## Background
We survey quarries, power lines and farmland from the air, and build our own field equipment. Our sites have no runway, and multicopters land before the job is done. We need a VTOL fixed-wing drone that rises and lands vertically, flies its survey lines on the wing, and travels in our vans.

## Goals
- Carry 1.5 kg of payload, including our mapping camera, which looks straight down.
- Cruise for 0.9 h on one charge.
- Land under control after any one motor stops.
- Work from mown grass up to 100 mm high without a propeller touching it.
- Let one person take the camera out in the field with one hex key, leaving the rest closed.

## Constraints
- Volume: 60 a year.
- Take-off mass: 13.5 kg at most. Span: 2.7 m at most, for the clearings we use.
- Transport: taken apart, every piece lies in a van bay of 1.7 x 1.0 m with its propellers on.
- Strength: 4.9 g in flight at full load.
- Weather: -10 to 40 °C, light rain, and hours parked in full sun.
- Camera: body 64 x 72 x 42 mm, 280 g, 5 V; lens 44 mm across and 62 mm long; four M3 threads on a 50 mm square around the lens.
- Our positioning receiver takes its heading from two antennas, which need a clear view of the sky and at least 600 mm between them.
- A person on the ground must be able to cut power to all motors by hand, whatever the flight controller does, at a point at least 250 mm from any propeller.
- Cost: at most €9,000 to build without the camera, and at most €10,000 of tooling for the type.

**Design reasoning**

## What sets the sizes

I estimate 10.0 kg with battery and camera, about 1 kg of wires, glue and paint, and 1.2 kg of further payload: 12.2 kg, or 120 N. At 4.9 g the wing lifts 586 N. Each outer wing has about a third of the area, so it takes 190 N. The payload pulls 1.5 x 9.81 x 4.9 = 72 N.

## Lift that outlives a motor

| Choice | Taken | Rejected, and why |
|---|---|---|
| Lift | Eight rotors in four coaxial pairs | Four single rotors: when a front one stops, the other three can't balance roll and pitch |
| Forward thrust | Two fixed pushers | Tilting rotors: four pivots and drives that must all work to land; the pushers and their propellers weigh only 304 g |
| Wing | Outer wings come off at the booms | One piece: even 2.43 m is too long for the 1.7 m bay. A split at the pod would unplug eight lift motors and two pushers |
| Shells and frames | Formed sheet, plywood, printed nylon, carbon tube | Moulded carbon: lighter, but its moulds and hand lay-up strain both cost limits |

A pair gives 48 N, so four give 192 N, 1.6 times the weight. The balance point, estimated at x 28, puts 32 N on each front station. If a front motor stops, its partner, which should reach half the pair's 48 N if its torque allows, must run at 22 N while the others give 43, 38 and 17 N.

The 18 inch propellers set the plan. Stations at x ±370 leave 19 mm between disc and trailing edge; booms at y ±365 leave about 20 mm to the pod. The pushers take the boom ends. The V-tail therefore sits on a tube from the pod, and its tip is free for the stop button, about 280 mm from the nearest disc.

## A wing that unplugs outside the booms

The wing spans 2,430 mm with about 0.43 m². At a lift coefficient of 1.2 it stalls near 70 km/h, so I plan to cruise at 85.

Each outer wing slides a 20 mm carbon joiner into the 22 mm centre spar. A rear pin sets the incidence in a slot that is free along the chord, so spar spacing needn't be exact. One M4 screw locks a tongue, and one 9-pin plug carries the aileron and airspeed leads.

Bending at 4.9 g:
- Joiner, at the root: 190 N x 391 mm = 74 N m, 290 MPa.
- Centre spar, at the pod's walls: 190 N x 711 mm = 135 N m, 410 MPa. The inner panel's lift adds less than the weight of wing and boom takes off. This is the most stressed section, so the tubes need mostly lengthwise fibre and a proof load.

In hover, one front pair at full thrust twists the inner wing by 48 N x 353 mm = 17 N m. Across spars 79 mm apart that is 215 N. Over the 300 mm from boom to wall it could put up to 730 MPa in the 12 mm rear spar. Ribs therefore hand the twist to the skins, a closed box at about 2 MPa, and the innermost rib hands it back 63 mm from the wall. The rear spar then sees about 150 MPa.

## Skins that live with the sun

Black ASA grows about 0.095 mm per metre and kelvin. A 640 mm length of boom shell that warms by 40 K grows 2.4 mm. The boom shells therefore carry no load, and their screws sit in slots with 2.5 mm of travel each way. Parked in full sun at 40 °C, black ASA can pass 70 °C, 50 K over the workshop: that is 3.0 mm, so slots, end gaps and the openings round the motor mounts must be lengthened. The wing skins must be bonded to carbon, so they are 1 mm plywood, which moves little. The outer wing is a cone inside its skins, so a flat sheet bends onto it.

## Pod: battery ahead, payload on the balance point

Two plywood walls hang on the spars and carry bulkheads, avionics floor and payload frame. The payload stands on a belly door at x 25, so changing it hardly shifts the balance. The 2.5 kg battery lies in the nose; five tray places move the balance by 2.5 x 24 / 12.2 = 4.9 mm in all. The hatch slides forward off four magnet pairs. A gutter under its rear seam leads rain past the power board to a belly drain.

## Pieces and processes

| Family | Material | Process | What it asks of the shape |
|---|---|---|---|
| Pod and boom shells | ASA | Vacuum forming | Halves with 2° draft; back and hatch share a form |
| Frames, ribs, webs, floors | Plywood, 3 mm | Laser | Flat, slotted and tabbed, so they locate each other |
| Wing skins | Plywood, 1 mm | Laser, bent hot | Curved one way only |
| Leading edges | Spruce | Routing | Rebates for the skins |
| Anchors, carriers, fins, tail socket, ailerons, door | PA12 | Powder printing | Holes to let powder out of closed rooms |
| Motor mounts | Aluminium 6061-T6 | Milling | One shape for both clamp halves |
| Hub and pusher plates, lock tongues | Aluminium 6061-T6 | Laser | Flat |
| Rear pins | Aluminium 6061-T6 | Turning | One set-up |
| Pushrods | Stainless steel 304 | Wire bending | Staple with equal bends |

Spars, boom tubes and joiners are bought carbon tube. The boom tube is square, 20 x 20 x 1, so everything clamped on it is aligned. Thrust bends it with 48 N x 231 mm = 11 N m, only 24 MPa.

## Torque at each axis

| Axis | Needs | Has |
|---|---|---|
| Lift rotor, 5,000 rpm | 1,900 W / 8 / 524 rad/s = 0.45 N m, motor losses ignored | 0.45 rated, 0.65 peak |
| Pusher, 8,500 rpm | 200 W / 890 rad/s = 0.22 N m | 0.35 rated |
| Aileron | 341 Pa x 0.0139 m² x 21 mm = 0.10 N m | 0.2 rated |
| Ruddervator | About 0.08 N m, worked the same way | 0.2 rated |

When a lift motor stops, its partner's 22 N, against 15 N in hover, would take 0.45 x 22 / 15 = 0.66 N m, over the 0.65 peak. The sum counts motor losses as torque, so the true figure must be measured; unless it is clearly lower, the lift motors must be larger.

Rotors turn directly on their motors' ball bearings. Control surfaces turn on 3 mm carbon rods, driven by geared servos through equal 20 mm arms.

## Power and leads

One 22.2 V, 22 Ah pack holds 488 Wh. Cruise takes 400 W x 0.9 h = 360 Wh, which leaves 79 Wh, or 2.5 minutes of hover, with a tenth in reserve. All motors at full draw 8 x 20 + 2 x 26 = 212 A for seconds, through a 250 A contactor that the stop button opens. Each motor has its own fuse. Speed controllers sit under the boom tubes with their fins in the air, so their heat stays out of the pod. Leads cross the wing through two 18 mm holes between the spars, which pass a motor plug.

## Building and servicing it

The pod frame is slotted together and the tail tube bonded while it is open. Then come belly, back, spars, inner wing, wired booms and fins. Outer wings are built apart. Propellers go on after the outer wings. Avionics, board plugs and battery come out through the hatch; each servo comes out with its cover.

## Check against the brief

- Payload 1.5 kg: met, included in the 12.2 kg.
- 0.9 h cruise: to be tested; it rests on the 400 W estimate, which leaves out the drag of the longer legs that the grass asks for.
- One motor out: to be tested; the thrust balance allows it at 12.2 kg, the lift motors' torque perhaps not. If a pusher stops, the lift rotors can land it without either; that changeover needs its own test. At 13.5 kg the two front stations would need 71 N of the 48 + 24 = 72 N left to them, so the longer legs must be light.
- Grass 100 mm: missed. The lift blades pass at about 140 mm, but an upright pusher blade reaches down to 204 - 152.5 = 51 mm, so the grass must be under 50 mm. The feet must become legs 120 mm longer, which lifts that blade's tip to 171 mm but adds weight and drag.
- Camera out with one key: missed. Four M3 screws free it from below, but door and camera are 113 mm tall, so the aircraft must be raised first. Those legs raise the belly from 17 to 137 mm, which leaves 24 mm under the lowered door, to be tried on 100 mm grass. Straight leads would end inside the pod, so each hangs in a 70 mm loop beside the camera and reaches about 60 mm under the belly to unplug.
- 60 a year: not shown. The processes need no costly moulds, but the hours to bond and wire five a month have to be worked out.
- Mass 13.5 kg: to be weighed on the first aircraft; the estimated 12.2 kg leaves 1.3 kg, and the longer legs and any larger lift motors take part of it.
- Span 2.7 m: met, 2.43 m.
- Van bay: met. The centre part is 1,476 x 806 mm with lift blades fore and aft and pusher blades upright; the outer wings, 1,025 mm long, stand on edge in the 194 mm left beside it.
- 4.9 g: to be tested, with the centre spar watched.
- Weather: missed in full sun until the boom shells' slots and gaps are longer; then to be tested, above all the pod's ASA, which is bonded to plywood.
- Camera fit: met at rest, with a 48 mm hole for the lens, screws on its 50 mm square and 4 mm from lens to window. Whether the dampers keep that gap at 4.9 g is to be tested; if not, they must be stiffer.
- Antennas: met, 730 mm apart on the booms; only fins and pusher blades rise above them, by about 6°.
- Motor cut: met, about 280 mm.
- Cost: not costed; parts, labour and tools must be priced before release. Plywood, printed nylon and a few forming tools serve it.

Trade-offs, all still open:
- Cruise is only 1.2 times the stall speed, so turns stay shallow. A gust could still stall it above someone, so the flight controller is set to start the lift rotors as soon as airspeed, attitude or height passes a limit. For airspeed I begin at 77 km/h, as the steepest turn, banked 30°, lifts the stall to 75 at 12.2 kg. At 13.5 kg that stall comes at 79, so the limit rises with the weighed mass, up to 81. Tests over empty ground have to settle all three limits before it flies above people.
- The belly clears the ground by 17 mm, and the feet stand only 176 mm apart across. It could tip over with its rotors turning, so the legs must also stand wider both ways, clear of the blades and the camera's view; how wide has to be worked out.
- The battery tray trims the balance by only 4.9 mm. If the first aircraft needs more, ballast must go in the nose or tail, as the power board and the pod's nose leave the tray only a few more millimetres.
- A replacement speed controller must have its current limit set, or a pusher can overload its motor and fuse. Spares must come preset and marked, which isn't arranged yet.
- Motor clamp screws take only 0.25 N m, because full M3 torque would crush the tube. The mounts must be marked with that figure, and their grip tested under vibration.

The model that follows still stands on its short feet. The legs, the boom shells' slots, the lift motors' torque, the costing and the tests of the stall guard hold up its release.

design.py (build123d, millimetres) builds the pieces and their assembly, and ends with product, the parts list, where each made piece names the folder of its shop programs. Its other words: bodies: what moves as one, the first standing still; joins: how the copies of a body hold; joints: a tree, each at 0 in the pose drawn; loops: pins that close a linkage; cables: drawn only; order: each copy with the way it comes from, and how far; show: about six seconds of the product at work; yearly: how many are made in a year; spec: the ratings, loads, sizes and flows of such a product; drives: what moves each axis; tools: tool points with their payload; balances: it walks, flies, swims or balances. Part 1 of 4:

FILE: design.py
"""VTOL fixed-wing drone: eight lift rotors in coaxial pairs, two pushers, ailerons and a V-tail.

X points forward and Y to the left wing. Skins and frames are drawn on the aircraft's datum, fittings about their own axes.
"""

import math
from functools import cache

from build123d import *


# Common
BOND = 0.18  # epoxy line under a skin
SEAM = 0.09  # each half of a skin stops this far short of its parting
PLAY = 0.2  # on the width of a slot or socket
REAMED = 0.03  # on the bore of a hinge or a link
GRIP = 0.04
GAP = 0.3  # round a cover or a fitting in its opening
PLY = 3
DRAFT = 2
M3_CLEAR, M3_CORE, INSERT_D, INSERT_LENGTH = 3.4, 2.5, 4, 5
T_NUT = (10, 0.8, 4.2)  # M3: flange, its thickness, barrel
SMALL_CLEAR, SMALL_PILOT = 2.5, 1.7  # tapping screw 2.2
SIDES = (1, -1)  # left, right

POD_MID, POD_TOP, POD_BELLY, POD_HALF, POD_FULLNESS = 150, 268, 17, 128, 2.6
NOSE_X, NOSE_LENGTH, NOSE_FULLNESS = 510, 275, 1.8
STERN_X, STERN_LENGTH, STERN_FULLNESS, STERN_CROWN = -554, 330, 1.4, 3.6
POD_SHEET, POD_WALL, SKIN_HOLE_PLAY = 2, 1.25, 0.5  # the sheet, and what the draw leaves of it
HATCH_X, DRAIN_X, DRAIN_D = 124, 130, 5  # joint of hatch and back
GRIP_X, GRIP_Z, GRIP_RIB = 150, 172, (7, 26, 3)  # a rib on each flank to draw the hatch by
SKID_Y, SKID, BUFFER, BUFFER_STUD, SKID_INSERT = 88, (56, 22), (20, 25), (6, 10), (7, 8)  # a foot under each end of both bulkheads

# Pod frame
NOSE_FORMER_X, BATTERY_FORMER_X, MAIN_BULKHEAD_X, REAR_BULKHEAD_X = 440, 290, 120, -150  # rear faces
TAIL_FORMERS_X, TUBE_COLLAR_D = (-330, -470), 38
FLOOR_Z, FLOOR_HALF, FLOOR_NOSE_HALF, BOARD_FLOOR_HALF, DECK_Z = 100, 62, 54, 92, 136  # battery floor, and the avionics floor's height
FLOOR_TOP, DECK_TOP = FLOOR_Z + PLY, DECK_Z + PLY
TAB, FLOOR_TAB_Y, WALL_TABS_Z, SIDE_TABS_X = 16, 36, (120, 205), (-100, -15, 75)
WALL_BOTTOM, WALL_TOP, RING, DOOR_HALF = 29, 234, 17, 52
STRINGER_WIDTH, STERN_BOND, MAGNETS_X, MAGNET_D = 12, 0.5, (200, 340), 10
RIM_WIDTH, RIM_SHIFT, COAMING = 18, 13, 5  # the hatch's frame narrows by the shift toward the nose
ARCH_X, GUTTER, GUTTER_WALL = 134, (10, 7), 1.2
DOWEL_Y, DOWEL_Z, DOWEL_D, DOWEL_LENGTH, FUNNEL_D = 69, 243, 4, 12, 9

# Payload: it stands on the belly's door, and comes out with it
PAYLOAD_X, DOOR, DOOR_R, DOOR_WALL, DOOR_SCREWS = 25, (146, 112), 12, 1.4, (124, 88)
PAYLOAD_FRAME_Z, PAYLOAD_FRAME, PAYLOAD_OPENING, PAYLOAD_TABS_X = 34, 150, (108, 90), (-50, 50)
POSTS, POST_TOP, DAMPER, DAMPER_STUD, CAMERA_PLATE, SPARE_HOLES = (88, 68), 70, (12, 15), 5, (102, 84), (76, 36)
CAMERA, CAMERA_HOLES, LENS_D, LENS_LENGTH, GLASS, GLASS_Z = (64, 72, 42), 50, 44, 62, (54, 2), 20
CAMERA_Z = POST_TOP + DAMPER[1] + PLY

# Equipment
BATTERY_X, BATTERY, BATTERY_R, BATTERY_ROOM = 351, (206, 91, 68), 5, (212, 95)
TRIMS, TRAY_SCREWS = (-18, -12, -6, 0, 6), (148, 74)  # where the tray can be screwed down, to set the balance
TRAY_BASE, TRAY_LIP, TRAY_WALL, MAT = 5, 19, 2.4, (190, 56, 4)
STRAPS_X, STRAP_WIDTH, STRAP, TUNNEL = (-42, 42), 20, 1.2, 2.6
BOARD_X, BOARD, SPACER = 173, (90, 180, 1.6), 8
BOARD_HOLES = [(40, 0), (39, 84), (39, -84), (-39, 48), (-39, -48)]
BOARD_R, BOARD_HOLE, VOLTS = 4, 3.2, 22.2
BOARD_TOP = FLOOR_TOP + SPACER + BOARD[2]
OUTLETS_X, OUTLET_Y, XT60_PITCH, XT60, XT60_PLUG = (-38, -26, -14, -2, 10), 80, 7.2, (8, 15.6, 16), 12  # AMASS XT60
MODULE_X, MODULE_Y, MODULE, MODULE_PITCH, MODULE_POST, BATTERY_PLUG = 29, -30, (24, 48, 22), 24, 6, (15, 32, 25)  # QS8
CONTACTOR_Y, CONTACTOR, CONTACTOR_PIN_X = 30, (24, 48, 16), 9
FUSE, BATTERY_LEAD_Y = (60, 24, 22), 8  # MIDI holder
SUPPLY_PLUGS = ((-39, 33), (-39, 11), (-39, -11), (-39, -33))  # payload, flight controller, ailerons, ruddervators
AUTOPILOT_X, AUTOPILOT, FOAM = 70, (85, 44, 12.5), (76, 40, 4)
RECEIVER_AT, RECEIVER = (36, -42), (42, 22, 9)
TELEMETRY_AT, TELEMETRY = (88, -42), (54, 28, 11)
GNSS_AT, GNSS = (86, 42), (58, 35, 14)
SWITCH_D, SWITCH_PILOT, SWITCH_LENGTH = 12, 11.4, 16  # the stop button forms its own M12 x 0.75 in the tail's tip

# Wing; its skins are birch plywood on a spruce leading edge, which stay put on carbon spars as laminate does
SPAN, WING_Z, LEADING_X = 2430, 200, 78
ROOT_CHORD, ROOT_UPPER, ROOT_LOWER, TIP_CHORD = 200, 28.5, 8, 140
WING_WALL, NOSE_STRIP, LAP = 1, 5, 5  # the skin, the leading edge and its rebates
RIB_INSET, TRAILING_SEAM = WING_WALL + BOND, 0.08
# share of the chord, of the upper height and of the lower depth
AEROFOIL = [(0, 0, 0), (0.004, 0.115, 0.22), (0.015, 0.235, 0.42), (0.04, 0.4, 0.65), (0.08, 0.58, 0.85), (0.14, 0.765, 0.98), (0.22, 0.915, 0.99),
            (0.33, 1, 0.88), (0.45, 0.965, 0.725), (0.58, 0.84, 0.555), (0.72, 0.625, 0.37), (0.86, 0.345, 0.185), (1, 0, 0)]
PANEL_END_Y = 1168  # joint of skins and tip
TIP_ROWS = [(PANEL_END_Y + BOND, 0, 1), (1184, 0.5, 0.99), (1197, 4, 0.92), (1208, 13, 0.74), (1215, 28, 0.5)]  # station, set-back of the leading edge, share of the height
SPAR_X, SPAR_Z, SPAR_D, JOINER_D, JOINER_Y, JOINER_LENGTH = 17, 210, 22, 20, 190, 500
REAR_SPAR_X, REAR_SPAR_Z, REAR_SPAR_D, PIN_D, PIN_Y, PIN_LENGTH, PIN_NOSE, PIN_FLOAT = -62, 207.5, 12, 10, 357, 46, (7, 2.5), 0.8
SPAR_LENGTH, TUBE_WALL, SLIDING, LEAD_IN = 766, 1, 0.08, 0.6
DUCTS_X, DUCT_D = (-12, -36), 18  # cable holes between the spars, which pass an XT60 plug
STUB_RIBS_Y, RIBS_Y, DOUBLED = (128, 234, 340), (530, 680, 824, 918, 985, 1157), 2 * PLY
WEB_X, REAR_WEB_X, CAP_WIDTH, CAP, CAP_LENGTH, LEAD_HOLE_X, LEAD_HOLE_D = 33, -17, 8, 1, 774, -6, 10
TONGUE_X, TONGUE_Z, TONGUE_WIDTH, TONGUE, TONGUE_ROOM, LOCK_Y = 50, 200, 14, 5, 0.5, 8
PLUG_X, PLUG_SCREWS, PLUG_FLANGE, PLUG_BACK, PLUG_GAP = -24, 25, (30.8, 12.5, 0.8), (19.2, 10.6, 7), 6.5  # D-sub DE-9
SOCKET_FLOAT, LOCK_HOLE = 0.45, 4.8  # the socket is set, and the lock screw has room, for the error between wing and boom
LOCK_BUSH, LOCK_WASHER = (7, 15), (9, 4.3, 0.8)
AILERON_X, AILERON_Z, AILERON_Y0, AILERON_Y1, AILERON_LIP, AILERON_RANGE = -35, 205.4, 838, 1166, 5, 20
AILERON_LOWER_LIP = 7  # ahead of the hinge: the lower skin ends clear of the aileron's swinging nose and horn
AILERON_SERVO_Y, AILERON_ROD_Y, AILERON_ROD_LENGTH = 966, 686.5, 494
PITOT_Y, PITOT_Z, PITOT_MOUNT_D = -500, 203, 15
PITOT_D, PITOT_LENGTH, PITOT_BASE, STATIC_HOLES_X, BARB, BARB_PITCH = 4, 82, (9, 10), 60, (2.2, 6), 4.4
AIRSPEED_AT, AIRSPEED = (50, 210), (18, 8, 13)  # in the root rib

BOOM_Y, BOOM_Z, BOOM_WIDTH, BOOM_HEIGHT, BOOM_EDGE_R = 365, 204, 40, 54, 4
BOOM_FRONT_X, BOOM_TAIL_X = 401, -640
# station, width, height, corner radius
BOOM_NOSE_ROWS = [(0, BOOM_WIDTH, BOOM_HEIGHT, BOOM_EDGE_R), (11, 39, 52, 11), (23, 35, 45, 15), (34, 26, 32, 12), (41, 14, 17, 6.5), (43.5, 3, 4, 1.4)]
BOOM_SHEET, BOOM_WALL = 1.5, 1
FRONT_GROWTH, REAR_GROWTH = 1.5, 2.5  # the shells' room to grow from the wing by 40 K, at the rotors and at the tail
PANEL_ROOT_Y, STUB_END_Y = BOOM_Y + BOOM_WIDTH / 2 + BOND, BOOM_Y - BOOM_WIDTH / 2 - BOND
BOOM_ROOM = (BOOM_WIDTH - 2 * BOOM_WALL - BOND, BOOM_HEIGHT - 2 * BOOM_WALL - 2)
BOOM_TUBE, BOOM_TUBE_R, FRONT_TUBE, REAR_TUBE = 20, 1.5, (79, 416), (-632, -79)  # square, so that all that sits on it is clocked
ANCHOR_HALF, ANCHOR_WALL, PAD = 139, 2, 14
MOUNT, SADDLE, CLAMP_Y, CLAMP_GAP, CLAMP_PLAY = (62, 32, 3), 7, 13, 0.5, 0.06
MOUNT_R, MOUNT_BORE, MOUNT_THREAD, LEAD_SLOT, LEAD_GROOVE = 1.5, 8, (9.5, 12), (18, 10), (13, 6)
CARRIER_ENDS, CARRIER_FRAME, CARRIER_WALL, CARRIER_WAY = (-44, 56), 5.4, 1.4, 21  # from the controller's middle; the way for cables over its back
ESC, ESC_FACE, HEAT_SINK = (68, 25, 7), -25.4, (44, 18, 4.5)  # the fins stand out under the boom
FIREWALL, FIREWALL_SPIGOT, FIREWALL_SOCKET, FIREWALL_SCREW_X = 3, 7, 34, 11
PUSHER_PLATE, PLATE_SCREWS, PUSHER_LEAD_Z, PUSHER_LEAD_SLOT = 2.5, (24, 38), -17.9, (10, 4.5)
ANTENNA_D, ANTENNA_HEIGHT, JACK_D = 18, 53, 6.35  # SMA, 1/4-36
JACK_FLANGE, JACK_SCREWS, JACK_PAD = (16, 5.7, 1.65), 12.2, 22  # two-hole SMA flange

# Rotors
ROTOR_X, LIFT_MOTOR, PUSHER_MOTOR, MOTOR_CIRCLE = 370, (45, 26), (35, 38), 25
HUB, PROP_PLATE, PROP_SCREWS, PILOT_D = (24, 4), (20, 2), 12, 4
PUSHER_HUB, PUSHER_SHAFT = (18, 10), 6
LIFT_PITCH, PUSHER_PITCH = 155, 203  # 18 x 6.1 and 12 x 8 inch
# radius, chord, thickness, steepest blade angle
LIFT_BLADE = [(8.5, 14, 3.4, 0), (24, 19, 3.4, 6), (46, 35, 3.4, 20), (72, 42, 3.2, 20), (105, 40, 2.8, 20), (145, 33, 2.2, 20), (185, 25, 1.7, 20), (213, 18, 1.3, 20), (228.5, 8, 0.9, 20)]
PUSHER_BLADE = [(5, 11, 6, 25), (20, 15, 4.5, 35), (42, 24, 3.4, 36), (68, 28, 2.8, 36), (95, 25, 2.2, 36), (120, 19, 1.7, 36), (140, 13, 1.2, 36), (152.5, 6, 0.8, 36)]
# name, x, side, 1 above or -1 below the boom, blade angle at rest
ROTORS = [("front left upper", ROTOR_X, 1, 1, 32), ("front left lower", ROTOR_X, 1, -1, 30), ("front right upper", ROTOR_X, -1, 1, 14), ("front right lower", ROTOR_X, -1, -1, 21),
          ("rear left upper", -ROTOR_X, 1, 1, 5), ("rear left lower", -ROTOR_X, 1, -1, 15), ("rear right upper", -ROTOR_X, -1, 1, -10), ("rear right lower", -ROTOR_X, -1, -1, -6)]
PUSHER_ANGLES = (2, 10)

# Tail
TAIL_Z, TAIL_TUBE, TAIL_TUBE_D, FIN_ANGLE = 187, (-700, -320), 22, 37
TAIL_KEY = (4, 10)  # a slot in the top of each end of the tube
TAIL_CONE = [(-566, 12.6), (-610, 14), (-665, 14.4), (-720, 14), (-795, 11.5), (-869, 7.5)]  # station, radius; the stop button rounds it off
TAIL_CONE_WALL = 1.3
FIN_ROOT = 45  # joint of socket and fin
# station along the fin, leading edge, trailing edge, thickness
FIN_ROWS = [(0, -586, -811, 24.5), (250, -701, -853, 15)]
FIN_TIP_ROWS = [(250, -701, -853, 15), (265, -711, -855, 14), (277, -728, -854, 12), (284, -750, -848, 9), (287, -775, -835, 5)]
VENTRAL_ROWS = [(182, -584, -835, 13), (123, -669, -848, 10), (106, -722, -851, 8), (96, -772, -846, 5)]  # the station is the height
PRINT_WALL, TRAILING = 0.9, 1.2
RUDDER_AT, RUDDER_SWEEP, RUDDER_Y0, RUDDER_Y1, RUDDER_LIP, RUDDER_RANGE = (-762, 47), 12, 18, 205, 4.5, 25
RUDDER_SERVO_Y, RUDDER_ROD_Y, RUDDER_ROD_LENGTH, HORN_NOTCH = 66, -1.5, 225, 3
FIN_SPARS = [(78, 8, -48, 155), (13, 6, -34, 230)]  # ahead of the hinge, diameter, start, length

# Servo linkage, from the hinge at the horn: X forward, Y outboard, the horn toward -Z
ROD_D, LINK, ARM, ARM_THICK, WIRE_D, WIRE_R, WIRE_Y, WIRE_END = 3, 48, 20, 2, 2, 3, 5.5, -4.5
COLLAR = (6, 3.5)  # DIN 705 for 2 mm
ROD_BORE, ROD_STOP = 1.5, 1.5  # a hinge rod is drawn out at the tip by a small screw in its bore, once the stop screw beyond its end is out
SERVO, SERVO_X, SERVO_TOP, SERVO_SCREWS, SERVO_TAB_Y = (23, 23, 12), 42.5, -7, 28, -12  # micro servo
SERVO_PLUG_X, SERVO_PLUG = 36, (6, 4, 2.5)  # in the servo's base
COVER_AT, COVER, COVER_SCREWS, COVER_WELL = (42, -13), (39, 60), (30, 51), (35.5, 40)
WING_COVER_SEAT, FIN_COVER_SEAT, ARM_SLOT = 11, -4.4, (22, 5)


# ---------------------------------------------------------------- lines and lofts


def sind(angle):
    return math.sin(math.radians(angle))


def cosd(angle):
    return math.cos(math.radians(angle))


def tand(angle):
    return math.tan(math.radians(angle))


def frame_plane(x):
    """Across the aircraft: a sketch reads (y, z) and grows forward."""
    return Plane.YZ.offset(x)


def rib_plane(y):
    """Along the aircraft: a sketch reads (x, z) and grows to the right."""
    return Plane.XZ.offset(-y)


def outboard(side):
    """Turns a piece's Z toward the wing tip on that side."""
    return Rot(-side * 90, 0, 0)


def block(x0, x1, y0, y1, z0, z1):
    """A box between three pairs of coordinates."""
    return Solid.make_box(abs(x1 - x0), abs(y1 - y0), abs(z1 - z0), Plane((min(x0, x1), min(y0, y1), min(z0, z1))))


def window(x0, x1, y0, y1, radius=0, mode=Mode.SUBTRACT):
    """A rectangle between two pairs of coordinates, cut from the sketch in hand."""
    with Locations(((x0 + x1) / 2, (y0 + y1) / 2)):
        if radius:
            RectangleRounded(abs(x1 - x0), abs(y1 - y0), radius, mode=mode)
        else:
            Rectangle(abs(x1 - x0), abs(y1 - y0), mode=mode)


def holes(diameter, *places, mode=Mode.SUBTRACT):
    """Circles, cut from the sketch in hand."""
    with Locations(*places):
        Circle(diameter / 2, mode=mode)


def corners(length, width, x=0, y=0):
    return [(x + a * length / 2, y + b * width / 2) for a in SIDES for b in SIDES]


def closed(*edges):
    """Edges that follow each other, joined to a loop by straight lines."""
    links = [Edge.make_line(a @ 1, b @ 0) for a, b in zip(edges, edges[1:] + edges[:1]) if (a @ 1 - b @ 0).length > 1e-6]
    return Wire([*edges, *links])


def crossing(edge, axis, value, end=1.0):
    """The share of an edge's length at which it passes a coordinate."""
    low, high, rising = 0.0, end, getattr(edge @ end, axis) > getattr(edge @ 0, axis)
    for _ in range(22):
        middle = (low + high) / 2
        low, high = (middle, high) if (getattr(edge @ middle, axis) < value) == rising else (low, middle)
    return low


def mirrored(left):
    with BuildPart() as right:
        add(left)
        mirror(about=Plane.XZ, mode=Mode.REPLACE)
    return right.part


def pod_sizes(x, inset=0.0):
    """Half width, height over the parting and depth under it, at x and inset under the outer skin."""
    nose = max(x - NOSE_X + NOSE_LENGTH, 0) / (NOSE_LENGTH - inset)
    stern = max(STERN_X + STERN_LENGTH - x, 0) / (STERN_LENGTH - inset)
    side = math.sqrt(1 - nose**NOSE_FULLNESS - stern**STERN_FULLNESS)
    crown = math.sqrt(1 - nose**NOSE_FULLNESS - stern**STERN_CROWN)
    return (POD_HALF - inset) * side, (POD_TOP - POD_MID - inset) * crown, (POD_MID - POD_BELLY - inset) * side


def pod_arc(x, side, inset=0.0):
    """The pod's outline at x, over (1) or under (-1) the parting, from left to right."""
    half, up, down = pod_sizes(x, inset)
    high = up if side > 0 else down
    pull = (8 * 2 ** (-1 / POD_FULLNESS) - 4) / 3
    quarter = Edge.make_bezier((x, half, 0), (x, half - pull * high * tand(DRAFT), pull * high), (x, pull * half, high), (x, 0, high))
    left = [quarter.position_at(k / 6, PositionMode.PARAMETER) for k in range(7)]
    points = [Vector(x, way * p.Y, POD_MID + side * (p.Z + SEAM)) for way, run in ((1, left), (-1, left[-2::-1])) for p in run]
    ends = [Vector(0, -tand(DRAFT), way * side) * (pull * high / 2) for way in SIDES]
    return Edge.make_spline(points, ends, parameters=list(range(13)), scale=False)


def pod_stations(inset):
    turns = [87, 82, 75, 67, 58, 49, 40, 31, 23, 15, 7.5, 0]
    stern, nose = STERN_X + STERN_LENGTH, NOSE_X - NOSE_LENGTH
    middle = [stern + (nose - stern) * k / 11 for k in range(1, 11)]
    return [stern - (STERN_LENGTH - inset) * sind(a) for a in turns] + middle + [nose + (NOSE_LENGTH - inset) * sind(a) for a in turns[::-1]]


@cache
def pod_half(side, inset=0.0, past=0.0):
    """The pod's body on one side of the parting; past carries it on beyond the parting, with draft."""
    sections = []
    for x in pod_stations(inset):
        arc = pod_arc(x, side, inset)
        skirt = [Edge.make_line(*(arc @ end + Vector(0, way * past * tand(DRAFT), -side * past) for end, way in ((1, -1), (0, 1))))] if past else []
        sections.append(closed(arc, *skirt))
    return Solid.make_loft(sections)


def pod_flank(z):
    """Half the width of the pod's straight middle at a height."""
    arc = pod_arc(0, 1 if z > POD_MID else -1)
    return (arc @ crossing(arc, "Z", z, 0.5)).Y


def pod_frame(x, inset=POD_WALL + BOND):
    """The sketch of a frame that stands on station x, at its smaller face."""
    station = x + PLY if x > 0 else x
    return frame_plane(station).to_local_coords(Face(closed(pod_arc(station, 1, inset), pod_arc(station, -1, inset).reversed())))


def half_beam(x, inset):
    """Half the width of a frame at the parting; the bond line widens toward the stern."""
    return pod_sizes(x, inset)[0] - STERN_BOND * max(1 - (x - STERN_X) / STERN_LENGTH, 0)


def waterline(x0, x1, inset, side=1):
    """The pod's line in plan at the parting, from x0 to x1."""
    stations = [x0, *(x for x in pod_stations(inset) if x0 + 8 < x < x1 - 1), x1]
    return Edge.make_spline([Vector(x, side * half_beam(x, inset)) for x in stations])


def nose_plan(x0, inset):
    """The pod's plan from x0 to the nose."""
    tip = pod_stations(inset)[-1]
    return Face(closed(waterline(x0, tip, inset), waterline(x0, tip, inset, -1).reversed()))


def wing_sizes(y):
    """Chord, upper height and lower depth of the outer wing at y; inside its skins it is a cone, on which a flat sheet lies."""
    chord = ROOT_CHORD + (TIP_CHORD - ROOT_CHORD) * (y - PANEL_ROOT_Y) / (SPAN / 2 - PANEL_ROOT_Y)
    return chord, *(WING_WALL + (high - WING_WALL) * (chord - WING_WALL) / (ROOT_CHORD - WING_WALL) for high in (ROOT_UPPER, ROOT_LOWER))


@cache
def wing_arc(y, side, inset=0.0, sizes=None, setback=0.0):
    """The aerofoil's upper (1) or lower (-1) line at y, from the leading edge back, inset under the outer skin."""
    chord, upper, lower = sizes or wing_sizes(y)
    high = (upper if side > 0 else lower) - WING_WALL
    steps = [math.sqrt(row[0]) for row in AEROFOIL]
    points = [Vector(LEADING_X - setback - WING_WALL - row[0] * (chord - setback - WING_WALL), y, WING_Z + side * (high * row[1 if side > 0 else 2] + TRAILING_SEAM / 2 * row[0])) for row in AEROFOIL]
    inner = Edge.make_spline(points, parameters=steps)
    normals = [inner.tangent_at(point).cross(Vector(0, -side, 0)) for point in points]
    normals[0] = Vector(1, 0, 0)
    return Edge.make_spline([p + n * (WING_WALL - inset) for p, n in zip(points, normals)], parameters=steps)


STUB = wing_sizes(PANEL_ROOT_Y)  # the inner wing keeps the root's section


@cache
def wing_height(x, y, side, inset=0.0):
    arc = wing_arc(y, side, inset)
    return (arc @ crossing(arc, "X", x)).Z


def wing_section(y, inset=0.0, end_x=None, sizes=None, setback=0.0):
    """The aerofoil's outline at y, cut off at end_x."""
    upper, lower = (wing_arc(y, side, inset, sizes, setback) for side in SIDES)
    if end_x is not None:
        upper, lower = (arc.trim(0, crossing(arc, "X", end_x)) for arc in (upper, lower))
    return closed(upper, lower.reversed())


def wing_body(y0, y1, inset=0.0):
    """A short length of the outer wing, ahead of the aileron."""
    return Solid.make_loft([wing_section(y, inset, AILERON_X) for y in (y0, y1)], ruled=True)


def wing_skin(y0, y1, side, sizes=None):
    """One skin between two stations, from the leading edge's rebate back."""
    sections = [closed(wing_arc(y, side, 0, sizes), wing_arc(y, side, WING_WALL, sizes).reversed()) for y in (y0, y1)]
    lines = [wing_arc(y, side, WING_WALL, sizes) for y in (y0, y1)]
    shares = [crossing(line, "X", LEADING_X - NOSE_STRIP - WING_WALL * (1 if side > 0 else 0.6)) for line in lines]
    foot, far, heading = lines[0] @ shares[0], lines[1] @ shares[1], lines[0] % shares[0]
    with BuildPart() as skin:
        add(Solid.make_loft(sections, ruled=True))
        split(bisect_by=Plane(foot, z_dir=heading - heading.project_to_line(far - foot)))
    return skin.part


def leading_edge(y0, y1, sizes=None):
    """The wing's nose between two stations, with a rebate for each skin."""
    with BuildPart() as strip:
        for inset, back in ((0, NOSE_STRIP), (RIB_INSET, NOSE_STRIP + LAP)):
            add(Solid.make_loft([wing_section(y, inset, LEADING_X - back, sizes) for y in (y0, y1)], ruled=True))
    return strip.part


def stub_root_line(side):
    """Where an inner wing skin meets the pod, in plan."""
    arc = wing_arc(PANEL_ROOT_Y, side, WING_WALL if side > 0 else 0)
    points = [arc @ share for share in (0.03, 0.08, 0.16, 0.3, 0.45, 0.6, 0.8, 1)]
    line = [Vector(p.X, pod_flank(p.Z) + GAP) for p in points]
    nose = Vector(LEADING_X + 1, pod_flank(WING_Z) + (1.2 if side > 0 else 0.8))
    return Edge.make_spline([nose, *line, line[-1] + (line[-1] - line[-2]) * 0.1])


def cap_height(y, side):
    """The outer face of a straight spar cap at y."""
    root, tip = (side * min(side * wing_height(WEB_X + way * CAP_WIDTH / 2, end, side, WING_WALL + BOND / 2) for way in SIDES) for end in (PANEL_ROOT_Y, RIBS_Y[-1] + PLY))
    return root + (tip - root) * (y - PANEL_ROOT_Y) / (RIBS_Y[-1] + PLY - PANEL_ROOT_Y)


def boom_half(inset=0.0, past=0.0):
    """The boom's body left of its middle plane, 20 too long at each end; past carries it on beyond that plane."""
    rim, flank = (BOOM_HEIGHT / 2 - inset - y * tand(DRAFT) for y in (-past, BOOM_WIDTH / 2 - inset))
    with BuildPart() as body:
        with BuildSketch(frame_plane(BOOM_TAIL_X - 20)) as section:
            Polygon((-past, -rim), (BOOM_WIDTH / 2 - inset, -flank), (BOOM_WIDTH / 2 - inset, flank), (-past, rim), align=None)
            fillet(section.vertices().group_by(Axis.X)[-1], BOOM_EDGE_R - inset)
        extrude(amount=BOOM_FRONT_X - BOOM_TAIL_X + 40)
    return body.part


def naca(share):
    """Half thickness of a symmetric NACA four-digit section of thickness 1."""
    return 5 * (0.2969 * math.sqrt(share) - 0.126 * share - 0.3516 * share**2 + 0.2843 * share**3 - 0.1036 * share**4)


def fin_half_thickness(share, thickness):
    return thickness * naca(share) + share * TRAILING / 2


def fin_section(station, lead, trail, thickness, inset=0.0):
    """A fin's outline on its station: X along the chord, Y along the span, Z across."""
    shares = (0.04, 0.1, 0.2, 0.35, 0.5, 0.7, 0.87) if inset else (0.01, 0.05, 0.15, 0.3, 0.5, 0.75, 1)
    side = [Vector(lead + (trail - lead) * u, station, fin_half_thickness(u, thickness) - inset) for u in shares]
    points = [*side[::-1], Vector(lead - 2.5 * inset, station, 0), *(Vector(p.X, p.Y, -p.Z) for p in side)]
    steps = [math.sqrt(u) for u in shares]
    return closed(Edge.make_spline(points, parameters=[*(-s for s in steps[::-1]), 0, *steps]))


def fin_row(station):
    (s0, *root), (s1, *tip) = FIN_ROWS
    return (station, *(a + (b - a) * (station - s0) / (s1 - s0) for a, b in zip(root, tip)))


def fin_body(s0, s1, inset=0.0):
    return Solid.make_loft([fin_section(*fin_row(s), inset) for s in (s0, s1)], ruled=True)


FIN_SWEEP = math.degrees(math.atan2(FIN_ROWS[0][1] - FIN_ROWS[1][1], FIN_ROWS[1][0]))  # of the leading edge
RUDDER_HINGE = Pos(*RUDDER_AT) * Rot(0, 0, RUDDER_SWEEP)  # in the fin


def rudder_row(y):
    """The ruddervator's section square to its hinge: station, chord, and heights at the hinge, half way and the trailing edge."""
    def share_and_height(back):
        point = (RUDDER_HINGE * Pos(-back, y)).position
        _, lead, trail, thickness = fin_row(point.Y)
        share = (lead - point.X) / (lead - trail)
        return share, fin_half_thickness(min(share, 1), thickness)

    chord = 50
    for _ in range(5):
        chord *= (1 - share_and_height(0)[0]) / (share_and_height(chord)[0] - share_and_height(0)[0])
    upper = [share_and_height(chord * k / 2)[1] for k in range(3)]
    return y - RUDDER_SERVO_Y, chord, upper, [-z for z in upper]


def aileron_row(y):
    """The same for the aileron."""
    chord = AILERON_X - LEADING_X + wing_sizes(y)[0]
    upper, lower = ([wing_height(AILERON_X - chord * k / 2, y, side) - AILERON_Z for k in range(3)] for side in SIDES)
    return y - AILERON_SERVO_Y, chord, upper, lower


def flap_section(y, chord, upper, lower, inset=0.0):
    """A control surface's outline with its round nose, or the room inside it."""
    top, bottom = upper[0] - inset, lower[0] + inset
    nose = Edge.make_three_point_arc((0, y, bottom), ((top - bottom) / 2, y, (top + bottom) / 2), (0, y, top))
    if inset:
        back = [(-chord * 0.75, y, 0.5 * line[1] + 0.5 * line[2] + way * inset) for line, way in ((upper, -1), (lower, 1))]
        return closed(nose, Edge.make_line(*back))
    return closed(nose, Edge.make_three_point_arc(*((-chord * k / 2, y, upper[k]) for k in (0, 1, 2))), Edge.make_line((-chord, y, lower[2]), (0, y, bottom)))


# ---------------------------------------------------------------- pod

SPARS = [((SPAR_X, SPAR_Z), SPAR_D), ((REAR_SPAR_X, REAR_SPAR_Z), REAR_SPAR_D)]
WING_HOLES = [(place, d + SKIN_HOLE_PLAY) for place, d in SPARS] + [((x, SPAR_Z), DUCT_D) for x in DUCTS_X]
MAGNETS = [(x, side * (pod_sizes(x, POD_WALL + RIM_WIDTH / 2)[0] + 1)) for x in MAGNETS_X for side in SIDES]
SILL_INSET = POD_WALL + BOND + 0.08
DOWELS = [(side * DOWEL_Y, DOWEL_Z) for side in SIDES]
CAMERA_SCREWS, DOOR_HOLES, POST_PLACES = (corners(*pitch, PAYLOAD_X) for pitch in ((CAMERA_HOLES, CAMERA_HOLES), DOOR_SCREWS, POSTS))
DOOR_SEAT = PAYLOAD_FRAME_Z - 5  # under the heads of its screws
BOARD_POSTS = [(BOARD_X + x, y) for x, y in BOARD_HOLES]
TRAY_NUTS = corners(*TRAY_SCREWS, BATTERY_X)


@cache
def pod_shell(side):
    with BuildPart() as shell:
        add(pod_half(side))
        add(pod_half(side, POD_WALL, 1), mode=Mode.SUBTRACT)
    return shell.part


def door_opening():
    with BuildSketch() as opening:
        with Locations((PAYLOAD_X, 0)):
            RectangleRounded(DOOR[0] + 2 * SKIN_HOLE_PLAY, DOOR[1] + 2 * SKIN_HOLE_PLAY, DOOR_R + SKIN_HOLE_PLAY)
    return opening.sketch


def make_belly():
    with BuildPart() as belly:
        add(pod_shell(-1))
        with BuildSketch():
            add(door_opening())
            holes(DRAIN_D, (DRAIN_X, 0), mode=Mode.ADD)
        extrude(amount=FLOOR_Z, mode=Mode.SUBTRACT)
    return belly.part


def make_back():
    with BuildPart() as back:
        add(pod_shell(1))
        split(bisect_by=frame_plane(HATCH_X - GAP), keep=Keep.BOTTOM)
        with BuildSketch(Plane.XZ):
            for place, d in WING_HOLES:
                holes(d, place, mode=Mode.ADD)
        extrude(amount=POD_HALF + 1, both=True, mode=Mode.SUBTRACT)
        with BuildSketch(frame_plane(STERN_X - 1)):
            holes(TAIL_TUBE_D + SKIN_HOLE_PLAY, (0, TAIL_Z), mode=Mode.ADD)
        extrude(amount=50, mode=Mode.SUBTRACT)
    return back.part


def make_hatch():
    with BuildPart() as hatch:
        add(pod_shell(1))
        split(bisect_by=frame_plane(HATCH_X), keep=Keep.TOP)
    return hatch.part


def pod_middle(side, inset, x0, x1):
    """A length of the pod's straight middle, on one side of the parting."""
    return Solid.extrude(Face(closed(pod_arc(0, side, inset))).moved(Pos(x0, 0)), (x1 - x0, 0, 0))


def make_hatch_grip():
    """A rounded rib, bonded on the hatch's left flank; turned about, it fits the right."""
    length, height, proud = GRIP_RIB
    with BuildPart() as rib:
        with BuildSketch(rib_plane(pod_flank(GRIP_Z) + proud)):
            with Locations((0, GRIP_Z)):
                SlotOverall(height, length, rotation=90)
        extrude(amount=3 * proud)
        fillet(rib.edges().group_by(Axis.Y)[-1], 1)
        add(pod_middle(1, -0.15, -length, length), mode=Mode.SUBTRACT)
    return rib.part


def rim_line(x0, width):
    """The pod's plan inside a rim of that width along the flanks; the rim narrows toward the nose."""
    return Pos(RIM_SHIFT, 0) * nose_plan(x0 - RIM_SHIFT, POD_WALL + width)


def nose_rim(x0, z, width, scuppers=False):
    """A flat horseshoe inside the nose, with the seats of four magnets."""
    with BuildPart() as rim:
        with BuildSketch(Plane.XY.offset(z)):
            add(nose_plan(x0, SILL_INSET))
            add(rim_line(x0 - 1, width), mode=Mode.SUBTRACT)
            holes(MAGNET_D + PLAY, *MAGNETS)
            for side in SIDES * scuppers:
                window(x0 - 1, x0 + GUTTER[0] - GUTTER_WALL, side * (POD_HALF - GUTTER[1]), side * POD_HALF)
        extrude(amount=PLY, dir=(0, 0, 1))
    return rim.part


def make_sill():
    """Notched under the gutter's ends, whose water runs down the belly's flanks to the drain."""
    return nose_rim(MAIN_BULKHEAD_X + PLY, POD_MID - PLY, RIM_WIDTH + SKIN_HOLE_PLAY + COAMING, scuppers=True)


def make_coaming():
    """Stands on the sill inside the hatch's frame: it guides the hatch home, and stops water that comes through the seam."""
    with BuildPart() as coaming:
        with BuildSketch(Plane.XY.offset(POD_MID)):
            add(rim_line(MAIN_BULKHEAD_X + PLY, RIM_WIDTH + SKIN_HOLE_PLAY))
            add(rim_line(MAIN_BULKHEAD_X, RIM_WIDTH + SKIN_HOLE_PLAY + COAMING), mode=Mode.SUBTRACT)
        extrude(amount=PLY, dir=(0, 0, 1))
    return coaming.part


def make_hatch_frame():
    return nose_rim(ARCH_X + PLY, POD_MID, RIM_WIDTH)


def make_hatch_arch():
    with BuildPart() as arch:
        with BuildSketch(frame_plane(ARCH_X)):
            add(pod_frame(ARCH_X))
            add(pod_frame(ARCH_X, POD_WALL + RIM_WIDTH), mode=Mode.SUBTRACT)
            holes(DOWEL_D + 11, *DOWELS, mode=Mode.ADD)
            window(-POD_HALF, POD_HALF, 0, POD_MID + GAP)
            holes(DOWEL_D + PLAY / 2, *DOWELS)
        extrude(amount=PLY, dir=(1, 0, 0))
    return arch.part


def make_gutter():
    """A channel on the main bulkhead, under the hatch's rear seam; two funnels on it catch the hatch's dowels."""
    (width, depth), x0 = GUTTER, MAIN_BULKHEAD_X + PLY
    lip, flange = POD_WALL + SKIN_HOLE_PLAY, POD_WALL + RIM_WIDTH - 4
    with BuildPart() as gutter:
        add(pod_middle(1, depth + GUTTER_WALL / 2, x0, x0 + GUTTER_WALL))
        add(pod_middle(1, depth, x0, x0 + width))
        add(pod_middle(1, lip, x0 + width - GUTTER_WALL, x0 + width))
        for inset, start in ((depth + GUTTER_WALL, x0 + GUTTER_WALL), (flange, x0 - 1)):
            add(pod_middle(1, inset, start, x0 + width + 1), mode=Mode.SUBTRACT)
        with BuildSketch(frame_plane(x0)):
            holes(FUNNEL_D + 4, *DOWELS, mode=Mode.ADD)
        extrude(amount=width)
        with Locations(*(Pos(x0 + width, y, z) * Rot(0, 90, 0) for y, z in DOWELS)):
            CounterSinkHole((DOWEL_D + GAP) / 2, FUNNEL_D / 2, width, 80)
    return gutter.part


def floor_slots(z):
    for side in SIDES:
        window(side * (FLOOR_TAB_Y - (TAB + PLAY) / 2), side * (FLOOR_TAB_Y + (TAB + PLAY) / 2), z - PLAY / 2, z + PLY + PLAY / 2)


def stringer_notches(x):
    inner = half_beam(x, POD_WALL + STRINGER_WIDTH) - PLAY / 2
    for side in SIDES:
        window(side * inner, side * (POD_HALF + 1), POD_MID - (PLY + PLAY) / 2, POD_MID + (PLY + PLAY) / 2)


def floor_former(x, half):
    """A half ring under the sill, with a beam that the battery floor lies on."""
    with BuildSketch() as light:
        add(pod_frame(x, RING - 3))
        window(-POD_HALF, POD_HALF, FLOOR_Z - RING + 3, FLOOR_TOP + 3)
        window(-6, 6, 0, FLOOR_Z)
        for face in light.faces():
            if face.area < 600:
                add(face, mode=Mode.SUBTRACT)
    with BuildPart() as former:
        with BuildSketch(frame_plane(x)):
            add(pod_frame(x))
            add(light.sketch, mode=Mode.SUBTRACT)
            window(-half - PLAY / 2, half + PLAY / 2, FLOOR_Z, POD_MID)
            window(-POD_HALF, POD_HALF, POD_MID - PLY, POD_TOP)
        extrude(amount=PLY, dir=(1, 0, 0))
    return former.part


def make_nose_former():
    return floor_former(NOSE_FORMER_X, FLOOR_NOSE_HALF)


def make_battery_former():
    return floor_former(BATTERY_FORMER_X, FLOOR_HALF)


def bulkhead(x, floors):
    """A ring with two posts that take the spar walls and stand over the skids, and a beam for each floor."""
    post = FLOOR_HALF + PLY + 9
    with BuildSketch() as light:
        add(pod_frame(x, RING + POD_WALL))
        for side in SIDES:
            window(side * DOOR_HALF, side * post, 0, POD_TOP)
            window(side * DOOR_HALF, side * POD_HALF, 0, 72)
        for z in floors:
            window(-post, post, z - 7, z + PLY + 7)
    with BuildPart() as frame:
        with BuildSketch(frame_plane(x)):
            add(pod_frame(x))
            add(light.sketch, mode=Mode.SUBTRACT)
            for z in floors:
                floor_slots(z)
            with Locations(*((side * (FLOOR_HALF + PLY / 2), z) for side in SIDES for z in WALL_TABS_Z)):
                Rectangle(PLY + PLAY, TAB + PLAY, mode=Mode.SUBTRACT)
            stringer_notches(x)
        extrude(amount=PLY, dir=(1, 0, 0))
    return frame.part


def make_main_bulkhead():
    return bulkhead(MAIN_BULKHEAD_X, (FLOOR_Z, DECK_Z))


def make_rear_bulkhead():
    return bulkhead(REAR_BULKHEAD_X, (DECK_Z,))


def tail_former(x, keyed=False):
    """A ring with a bar across that holds the tail tube; the key clocks the tube and stops it."""
    with BuildSketch() as light:
        add(pod_frame(x, RING + POD_WALL - 3))
        window(-POD_HALF, POD_HALF, TAIL_Z - TUBE_COLLAR_D / 2, TAIL_Z + TUBE_COLLAR_D / 2)
    with BuildPart() as former:
        with BuildSketch(frame_plane(x)):
            add(pod_frame(x))
            add(light.sketch, mode=Mode.SUBTRACT)
            holes(TAIL_TUBE_D + PLAY, (0, TAIL_Z))
            if keyed:
                half = (TAIL_KEY[0] - PLAY / 2) / 2
                window(-half, half, TAIL_Z + TAIL_TUBE_D / 2 - 2.5, TAIL_Z + TAIL_TUBE_D / 2 + 1, mode=Mode.ADD)
            stringer_notches(x)
        extrude(amount=PLY, dir=(1, 0, 0))
    return former.part


def make_tube_collar():
    """One on each face of both tail formers trebles the tube's bond."""
    with BuildPart() as collar:
        with BuildSketch():
            Circle(TUBE_COLLAR_D / 2)
            holes(TAIL_TUBE_D + PLAY, (0, 0))
        extrude(amount=PLY)
    return collar.part


def make_tail_former():
    return tail_former(TAIL_FORMERS_X[0], keyed=True)


def make_stern_former():
    return tail_former(TAIL_FORMERS_X[1])


def make_stringer():
    """The glue land behind the joint of belly and back."""
    ends = (TAIL_FORMERS_X[1] - 12, MAIN_BULKHEAD_X + PLY)
    with BuildPart() as stringer:
        with BuildSketch(Plane.XY.offset(-PLY / 2)):
            add(Face(closed(waterline(*ends, POD_WALL + BOND + 0.03), waterline(*ends, POD_WALL + STRINGER_WIDTH).reversed())))
        extrude(amount=PLY, dir=(0, 0, 1))
    return stringer.part


def make_spar_wall():
    """Hangs the avionics floor, the payload frame and the bulkheads on the two spars."""
    x0, x1, heel = REAR_BULKHEAD_X + PLY, MAIN_BULKHEAD_X, PAYLOAD_X - PAYLOAD_FRAME / 2
    rail, knee = RING - 4, WALL_TABS_Z[0] - TAB
    with BuildPart() as wall:
        with BuildSketch(rib_plane(PLY / 2)):
            Polygon((x0, knee), (heel, WALL_BOTTOM), (x1, WALL_BOTTOM), (x1, WALL_TOP), (x0, WALL_TOP), align=None)
            for z in WALL_TABS_Z:
                window(x0 - PLY, x1 + PLY, z - TAB / 2, z + TAB / 2, mode=Mode.ADD)
            with Locations(*((x, DECK_Z + PLY / 2) for x in SIDE_TABS_X), *((PAYLOAD_X + x, PAYLOAD_FRAME_Z + PLY / 2) for x in PAYLOAD_TABS_X)):
                Rectangle(TAB + PLAY, PLY + PLAY, mode=Mode.SUBTRACT)
            for place, d in SPARS:
                holes(d + PLAY, place)
            low, high = DECK_TOP + 8, WALL_TOP - rail
            window(x0 + rail, REAR_SPAR_X - RING, low, high, 12)
            window(DUCTS_X[1] - 11, DUCTS_X[0] + 9, low, high, 6)
            window(SPAR_X + RING + 6, x1 - rail, low, high, 12)
            low, high = PAYLOAD_FRAME_Z + PLY + 10, DECK_Z - 8
            window(heel + rail, SPAR_X - rail / 2, low, high, 12)
            window(SPAR_X + rail / 2, x1 - rail, low, high, 12)
            Polygon((x0 + rail, high), (x0 + rail, knee + 6), (heel, low), (heel, high), align=None, mode=Mode.SUBTRACT)
        extrude(amount=PLY)
    return wall.part


def floor_tabs(x0, x1):
    with Locations(*((0, side * FLOOR_TAB_Y) for side in SIDES)):
        window(x0, x1, -TAB / 2, TAB / 2, mode=Mode.ADD)


def make_avionics_floor():
    """All its units stand at the front, within a hand's length of the hatch; the payload's leads drop through the window behind them."""
    x0, x1 = REAR_BULKHEAD_X + PLY, MAIN_BULKHEAD_X
    with BuildPart() as floor:
        with BuildSketch(Plane.XY.offset(DECK_Z)):
            window(x0, x1, -FLOOR_HALF, FLOOR_HALF, mode=Mode.ADD)
            floor_tabs(x0 - PLY, x1 + PLY)
            with Locations(*((x, 0) for x in SIDE_TABS_X)):
                Rectangle(TAB, 2 * (FLOOR_HALF + PLY))
            for back, front in ((x0 + 14, -72), (-60, 4)):
                window(back, front, 14 - FLOOR_HALF, FLOOR_HALF - 14, 12)
        extrude(amount=PLY)
    return floor.part


def make_battery_floor():
    x0, x1, board_end = MAIN_BULKHEAD_X + PLY, NOSE_FORMER_X + PLY, BOARD_X + BOARD[0] / 2 + 4
    with BuildPart() as floor:
        with BuildSketch(Plane.XY.offset(FLOOR_Z)):
            edge = [(x0, FLOOR_HALF), (board_end - 30, BOARD_FLOOR_HALF), (board_end, BOARD_FLOOR_HALF), (board_end + 40, FLOOR_HALF), (x1 - 60, FLOOR_HALF),
                    (x1 - 20, FLOOR_NOSE_HALF), (x1, FLOOR_NOSE_HALF)]
            Polygon(*((x, -y) for x, y in edge), *edge[::-1], align=None)
            floor_tabs(x0 - PLY, x0 + 1)
            holes(M3_CLEAR, *BOARD_POSTS)
            holes(T_NUT[2] + PLAY / 2, *TRAY_NUTS)
            window(BOARD_X - 28, BOARD_X + 28, -48, 48, 16)
            holes(44, (BATTERY_X - 96, 0), (BATTERY_X - 24, 0), (BATTERY_X + 44, 0))
        extrude(amount=PLY)
    return floor.part


def make_skid():
    """A saddle on the belly under a bulkhead, for a rubber buffer."""
    with BuildPart() as skid:
        with BuildSketch(Plane.XY.offset(BUFFER[1])):
            with Locations((0, SKID_Y)):
                Circle(SKID[1] / 2)
        with BuildSketch(Plane.XY.offset(POD_BELLY + 40)):
            with Locations((0, SKID_Y)):
                Ellipse(SKID[0] / 2, SKID[1] / 2 + 2)
        loft()
        add(pod_middle(-1, -0.15, -SKID[0], SKID[0]), mode=Mode.SUBTRACT)
        with Locations(Pos(0, SKID_Y, BUFFER[1]) * Rot(180, 0, 0)):
            Hole(SKID_INSERT[0] / 2, POD_MID)
    return skid.part


def make_payload_frame():
    """Tabbed into both spar walls; the door is screwed up against it."""
    with BuildPart() as frame:
        with BuildSketch(Plane.XY.offset(PAYLOAD_FRAME_Z)):
            with Locations((PAYLOAD_X, 0)):
                Rectangle(PAYLOAD_FRAME, 2 * FLOOR_HALF)
                with Locations(*((x, 0) for x in PAYLOAD_TABS_X)):
                    Rectangle(TAB, 2 * (FLOOR_HALF + PLY))
                RectangleRounded(*PAYLOAD_OPENING, 10, mode=Mode.SUBTRACT)
            holes(T_NUT[2] + PLAY / 2, *DOOR_HOLES)
        extrude(amount=PLY)
    return frame.part


def make_payload_door():
    """A piece of the belly with a glass window, four bosses for its screws and four posts for the dampers, tied by ribs."""
    rib, rib_top = 1.4, PAYLOAD_FRAME_Z - 4
    with BuildPart() as door:
        with BuildSketch(Plane.XY.offset(POD_BELLY - 1)):
            with Locations((PAYLOAD_X, 0)):
                RectangleRounded(*DOOR, DOOR_R)
        extrude(amount=rib_top - POD_BELLY + 1)
        add(pod_middle(-1, DOOR_WALL, -DOOR[0], DOOR[0]), mode=Mode.SUBTRACT)
        with BuildSketch(Plane.XY.offset(POD_BELLY - 1)):
            for (x, y), (post_x, post_y) in zip(DOOR_HOLES, POST_PLACES):
                SlotCenterPoint(((x + post_x) / 2, (y + post_y) / 2), (x, y), 2 * rib)
            with Locations((PAYLOAD_X, 0)):
                for across, along in ((POSTS[0], 0), (0, POSTS[1])):
                    with GridLocations(across, along, 1 + (across > 0), 1 + (along > 0)):
                        Rectangle(rib if across else POSTS[0], POSTS[1] if across else rib)
        extrude(amount=rib_top - POD_BELLY + 1)
        with Locations(*((x, y, POD_BELLY - 1) for x, y in DOOR_HOLES)):
            Cylinder(5.5, PAYLOAD_FRAME_Z - POD_BELLY + 1, align=(Align.CENTER, Align.CENTER, Align.MIN))
        with Locations(*((x, y, POD_BELLY - 1) for x, y in POST_PLACES)):
            Cone(6, 4.5, POST_TOP - POD_BELLY + 1, align=(Align.CENTER, Align.CENTER, Align.MIN))
        with Locations((PAYLOAD_X, 0, POD_BELLY - 1)):
            Cylinder(GLASS[0] / 2 + 2, GLASS_Z + GLASS[1] - POD_BELLY + 1, align=(Align.CENTER, Align.CENTER, Align.MIN))
        add(pod_middle(-1, 0, -DOOR[0], DOOR[0]), mode=Mode.INTERSECT)
        with Locations((PAYLOAD_X, 0, GLASS_Z + GLASS[1])):
            CounterBoreHole(GLASS[0] / 2 - 3, (GLASS[0] + PLAY) / 2, GLASS[1], 10)
        with Locations(*((x, y, POST_TOP) for x, y in POST_PLACES)):
            Hole(INSERT_D / 2, INSERT_LENGTH + 2)
        with Locations(*(Pos(x, y, POD_BELLY) * Rot(180, 0, 0) for x, y in DOOR_HOLES)):
            CounterBoreHole(M3_CLEAR / 2, 3.3, DOOR_SEAT - POD_BELLY, PAYLOAD_FRAME_Z)
    return door.part


def make_camera_plate():
    """Rides on the four dampers; its spare holes take other payloads."""
    with BuildPart() as plate:
        with BuildSketch(Plane.XY.offset(CAMERA_Z - PLY)):
            with Locations((PAYLOAD_X, 0)):
                RectangleRounded(*CAMERA_PLATE, 8)
            holes(LENS_D + 4, (PAYLOAD_X, 0))
            holes(M3_CLEAR, *CAMERA_SCREWS, *POST_PLACES, *corners(*SPARE_HOLES, PAYLOAD_X))
        extrude(amount=PLY)
    return plate.part


def make_battery_tray():
    """Flared lips stop the pack on four sides, and two straps pass through tunnels under it. Each screw has a row of holes."""
    length, width = BATTERY_ROOM
    with BuildPart() as tray:
        with BuildSketch():
            RectangleRounded(length + 2 * TRAY_WALL, width + 2 * TRAY_WALL, TRAY_WALL)
            with Locations((0, 0), *((way * 78, 0) for way in SIDES)):
                RectangleRounded(38, 40, 8, mode=Mode.SUBTRACT)
        extrude(amount=TRAY_LIP)
        with BuildSketch(Plane.XY.offset(TRAY_BASE)):
            Rectangle(length, width)
        extrude(amount=TRAY_LIP, mode=Mode.SUBTRACT)
        with BuildSketch(Plane.XY.offset(TRAY_LIP - 4)):
            Rectangle(length, width)
        extrude(amount=4, taper=-20, mode=Mode.SUBTRACT)
        for x in STRAPS_X:
            with BuildSketch(frame_plane(x)):
                Rectangle(2 * width, 4 * TRAY_LIP)
                window(-BATTERY[1] / 2, BATTERY[1] / 2, TUNNEL, TRAY_BASE + 1)
            extrude(amount=STRAP_WIDTH / 2 + 1, both=True, mode=Mode.SUBTRACT)
        with Locations(*((x - trim, y, TRAY_BASE) for x, y in corners(*TRAY_SCREWS) for trim in TRIMS)):
            CounterBoreHole(M3_CLEAR / 2, 3.2, 2, TRAY_BASE)
    return tray.part

def make_battery_mat():
    """The straps press the pack on it, so that it can't slide in the tray."""
    with BuildPart() as mat:
        with BuildSketch():
            RectangleRounded(*MAT[:2], 4)
        extrude(amount=MAT[2])
    return mat.part


def make_foam_pad():
    with BuildPart() as pad:
        with BuildSketch():
            RectangleRounded(*FOAM[:2], 4)
        extrude(amount=FOAM[2])
    return pad.part


OUTLETS = [(x, side * OUTLET_Y) for side in SIDES for x in OUTLETS_X]
XT60_HOLE, MODULE_HOLE, CONTACTOR_HOLE = 4.5, MODULE_POST + GAP, 1 + GAP


def make_power_board():
    with BuildPart() as board:
        with BuildSketch():
            RectangleRounded(*BOARD[:2], BOARD_R)
            holes(BOARD_HOLE, *BOARD_HOLES)
            holes(XT60_HOLE, *((x, y + way * XT60_PITCH / 2) for x, y in OUTLETS for way in SIDES))
            holes(MODULE_HOLE, *((MODULE_X, y + way * MODULE_PITCH / 2) for y in (MODULE_Y, CONTACTOR_Y) for way in SIDES))
            holes(CONTACTOR_HOLE, (MODULE_X + CONTACTOR_PIN_X, CONTACTOR_Y))
        extrude(amount=BOARD[2])
    return board.part


# ---------------------------------------------------------------- wing

AILERON_HINGE = Pos(AILERON_X, AILERON_SERVO_Y, AILERON_Z)
COVER_PLACE = (AILERON_X + COVER_AT[0], AILERON_SERVO_Y + COVER_AT[1])
ARM_PLACE = (AILERON_X + LINK, AILERON_SERVO_Y + ARM_THICK / 2)
SPAR_END_Y = RIBS_Y[-1] + PLY
RIB_NOSE_X = LEADING_X - NOSE_STRIP - LAP - PLAY / 2
AILERON_STOP = Pos(AILERON_X, AILERON_ROD_Y + AILERON_ROD_LENGTH + ROD_STOP, AILERON_Z - 5.3) * Rot(180, 0, 0)  # the stop screw's seat
RIB_THICKNESS = {y: DOUBLED if y in (PANEL_ROOT_Y, RIBS_Y[1]) else PLY for y in (PANEL_ROOT_Y, *RIBS_Y)}


def stub_skin(side):
    root = stub_root_line(side)
    with BuildPart() as skin:
        add(wing_skin(POD_HALF - 30, STUB_END_Y, side, STUB))
        with BuildSketch(Plane.XY.offset(WING_Z)):
            add(Face(closed(root, Edge.make_line(((root @ 1).X, 0), ((root @ 0).X, 0)))))
        extrude(amount=40, both=True, mode=Mode.SUBTRACT)
    return skin.part


@cache
def make_left_stub_upper_skin():
    return stub_skin(1)


@cache
def make_left_stub_lower_skin():
    return stub_skin(-1)


def make_right_stub_upper_skin():
    return mirrored(make_left_stub_upper_skin())


def make_right_stub_lower_skin():
    return mirrored(make_left_stub_lower_skin())


@cache
def make_left_stub_leading_edge():
    """Its inner end slants with the pod's flank."""
    low, high = (Vector(0, pod_flank(z) + 2 * GAP, z) for z in (WING_Z - 5, WING_Z + 13))
    with BuildPart() as strip:
        add(leading_edge(POD_HALF - 30, STUB_END_Y, STUB))
        split(bisect_by=Plane(low, z_dir=(high - low).cross(Vector(1, 0, 0))))
    return strip.part


def make_right_stub_leading_edge():
    return mirrored(make_left_stub_leading_edge())


@cache
def make_left_leading_edge():
    return leading_edge(PANEL_ROOT_Y, PANEL_END_Y)


def make_right_leading_edge():
    with BuildPart() as strip:
        add(mirrored(make_left_leading_edge()))
        with Locations(Pos(LEADING_X, PITOT_Y, PITOT_Z) * Rot(0, 90, 0)):
            Hole((PITOT_D + PLAY) / 2, NOSE_STRIP + LAP + 1)
    return strip.part


def skin_openings(side):
    """In plan: the aileron's bay, and the servo cover's opening above or the arm's slot below."""
    with BuildSketch() as openings:
        window(-150, AILERON_X + (AILERON_LIP if side > 0 else AILERON_LOWER_LIP), AILERON_Y0 - 1.5, PANEL_END_Y + 20, 2, Mode.ADD)
        with Locations(COVER_PLACE if side > 0 else ARM_PLACE):
            if side > 0:
                RectangleRounded(COVER[0] + 2 * GAP, COVER[1] + 2 * GAP, 3 + GAP)
            else:
                SlotOverall(*ARM_SLOT)
    return openings.sketch


def panel_skin(side):
    with BuildPart() as skin:
        add(wing_skin(PANEL_ROOT_Y, PANEL_END_Y, side))
        extrude(skin_openings(side), POD_TOP, mode=Mode.SUBTRACT)
    return skin.part


@cache
def make_left_upper_skin():
    return panel_skin(1)


@cache
def make_left_lower_skin():
    return panel_skin(-1)


def make_right_upper_skin():
    return mirrored(make_left_upper_skin())


def make_right_lower_skin():
    return mirrored(make_left_lower_skin())


def rib_outline(y, end_x=None):
    """The sketch of a rib whose smaller face lies at y, from the leading edge's back to short of the trailing edge."""
    end_x = LEADING_X - 0.9 * wing_sizes(y)[0] if end_x is None else end_x
    with BuildSketch() as outline:
        add(rib_plane(y).to_local_coords(Face(wing_section(y, RIB_INSET, end_x))))
        window(RIB_NOSE_X, LEADING_X + 1, 0, POD_TOP)
    return outline.sketch


def mid_height(x, y):
    return sum(wing_height(x, y, side) for side in SIDES) / 2


def make_stub_rib():
    """Hands a boom's pitching moment from the spars to the skins, so a post stays between the cable holes."""
    with BuildPart() as rib:
        with BuildSketch(rib_plane(PLY / 2)):
            add(rib_outline(PANEL_ROOT_Y))
            for place, d in SPARS:
                holes(d + PLAY, place)
            holes(DUCT_D, *((x, SPAR_Z) for x in DUCTS_X))
            holes(16, (TONGUE_X, mid_height(TONGUE_X, PANEL_ROOT_Y)))
        extrude(amount=PLY, dir=(0, -1, 0))
    return rib.part
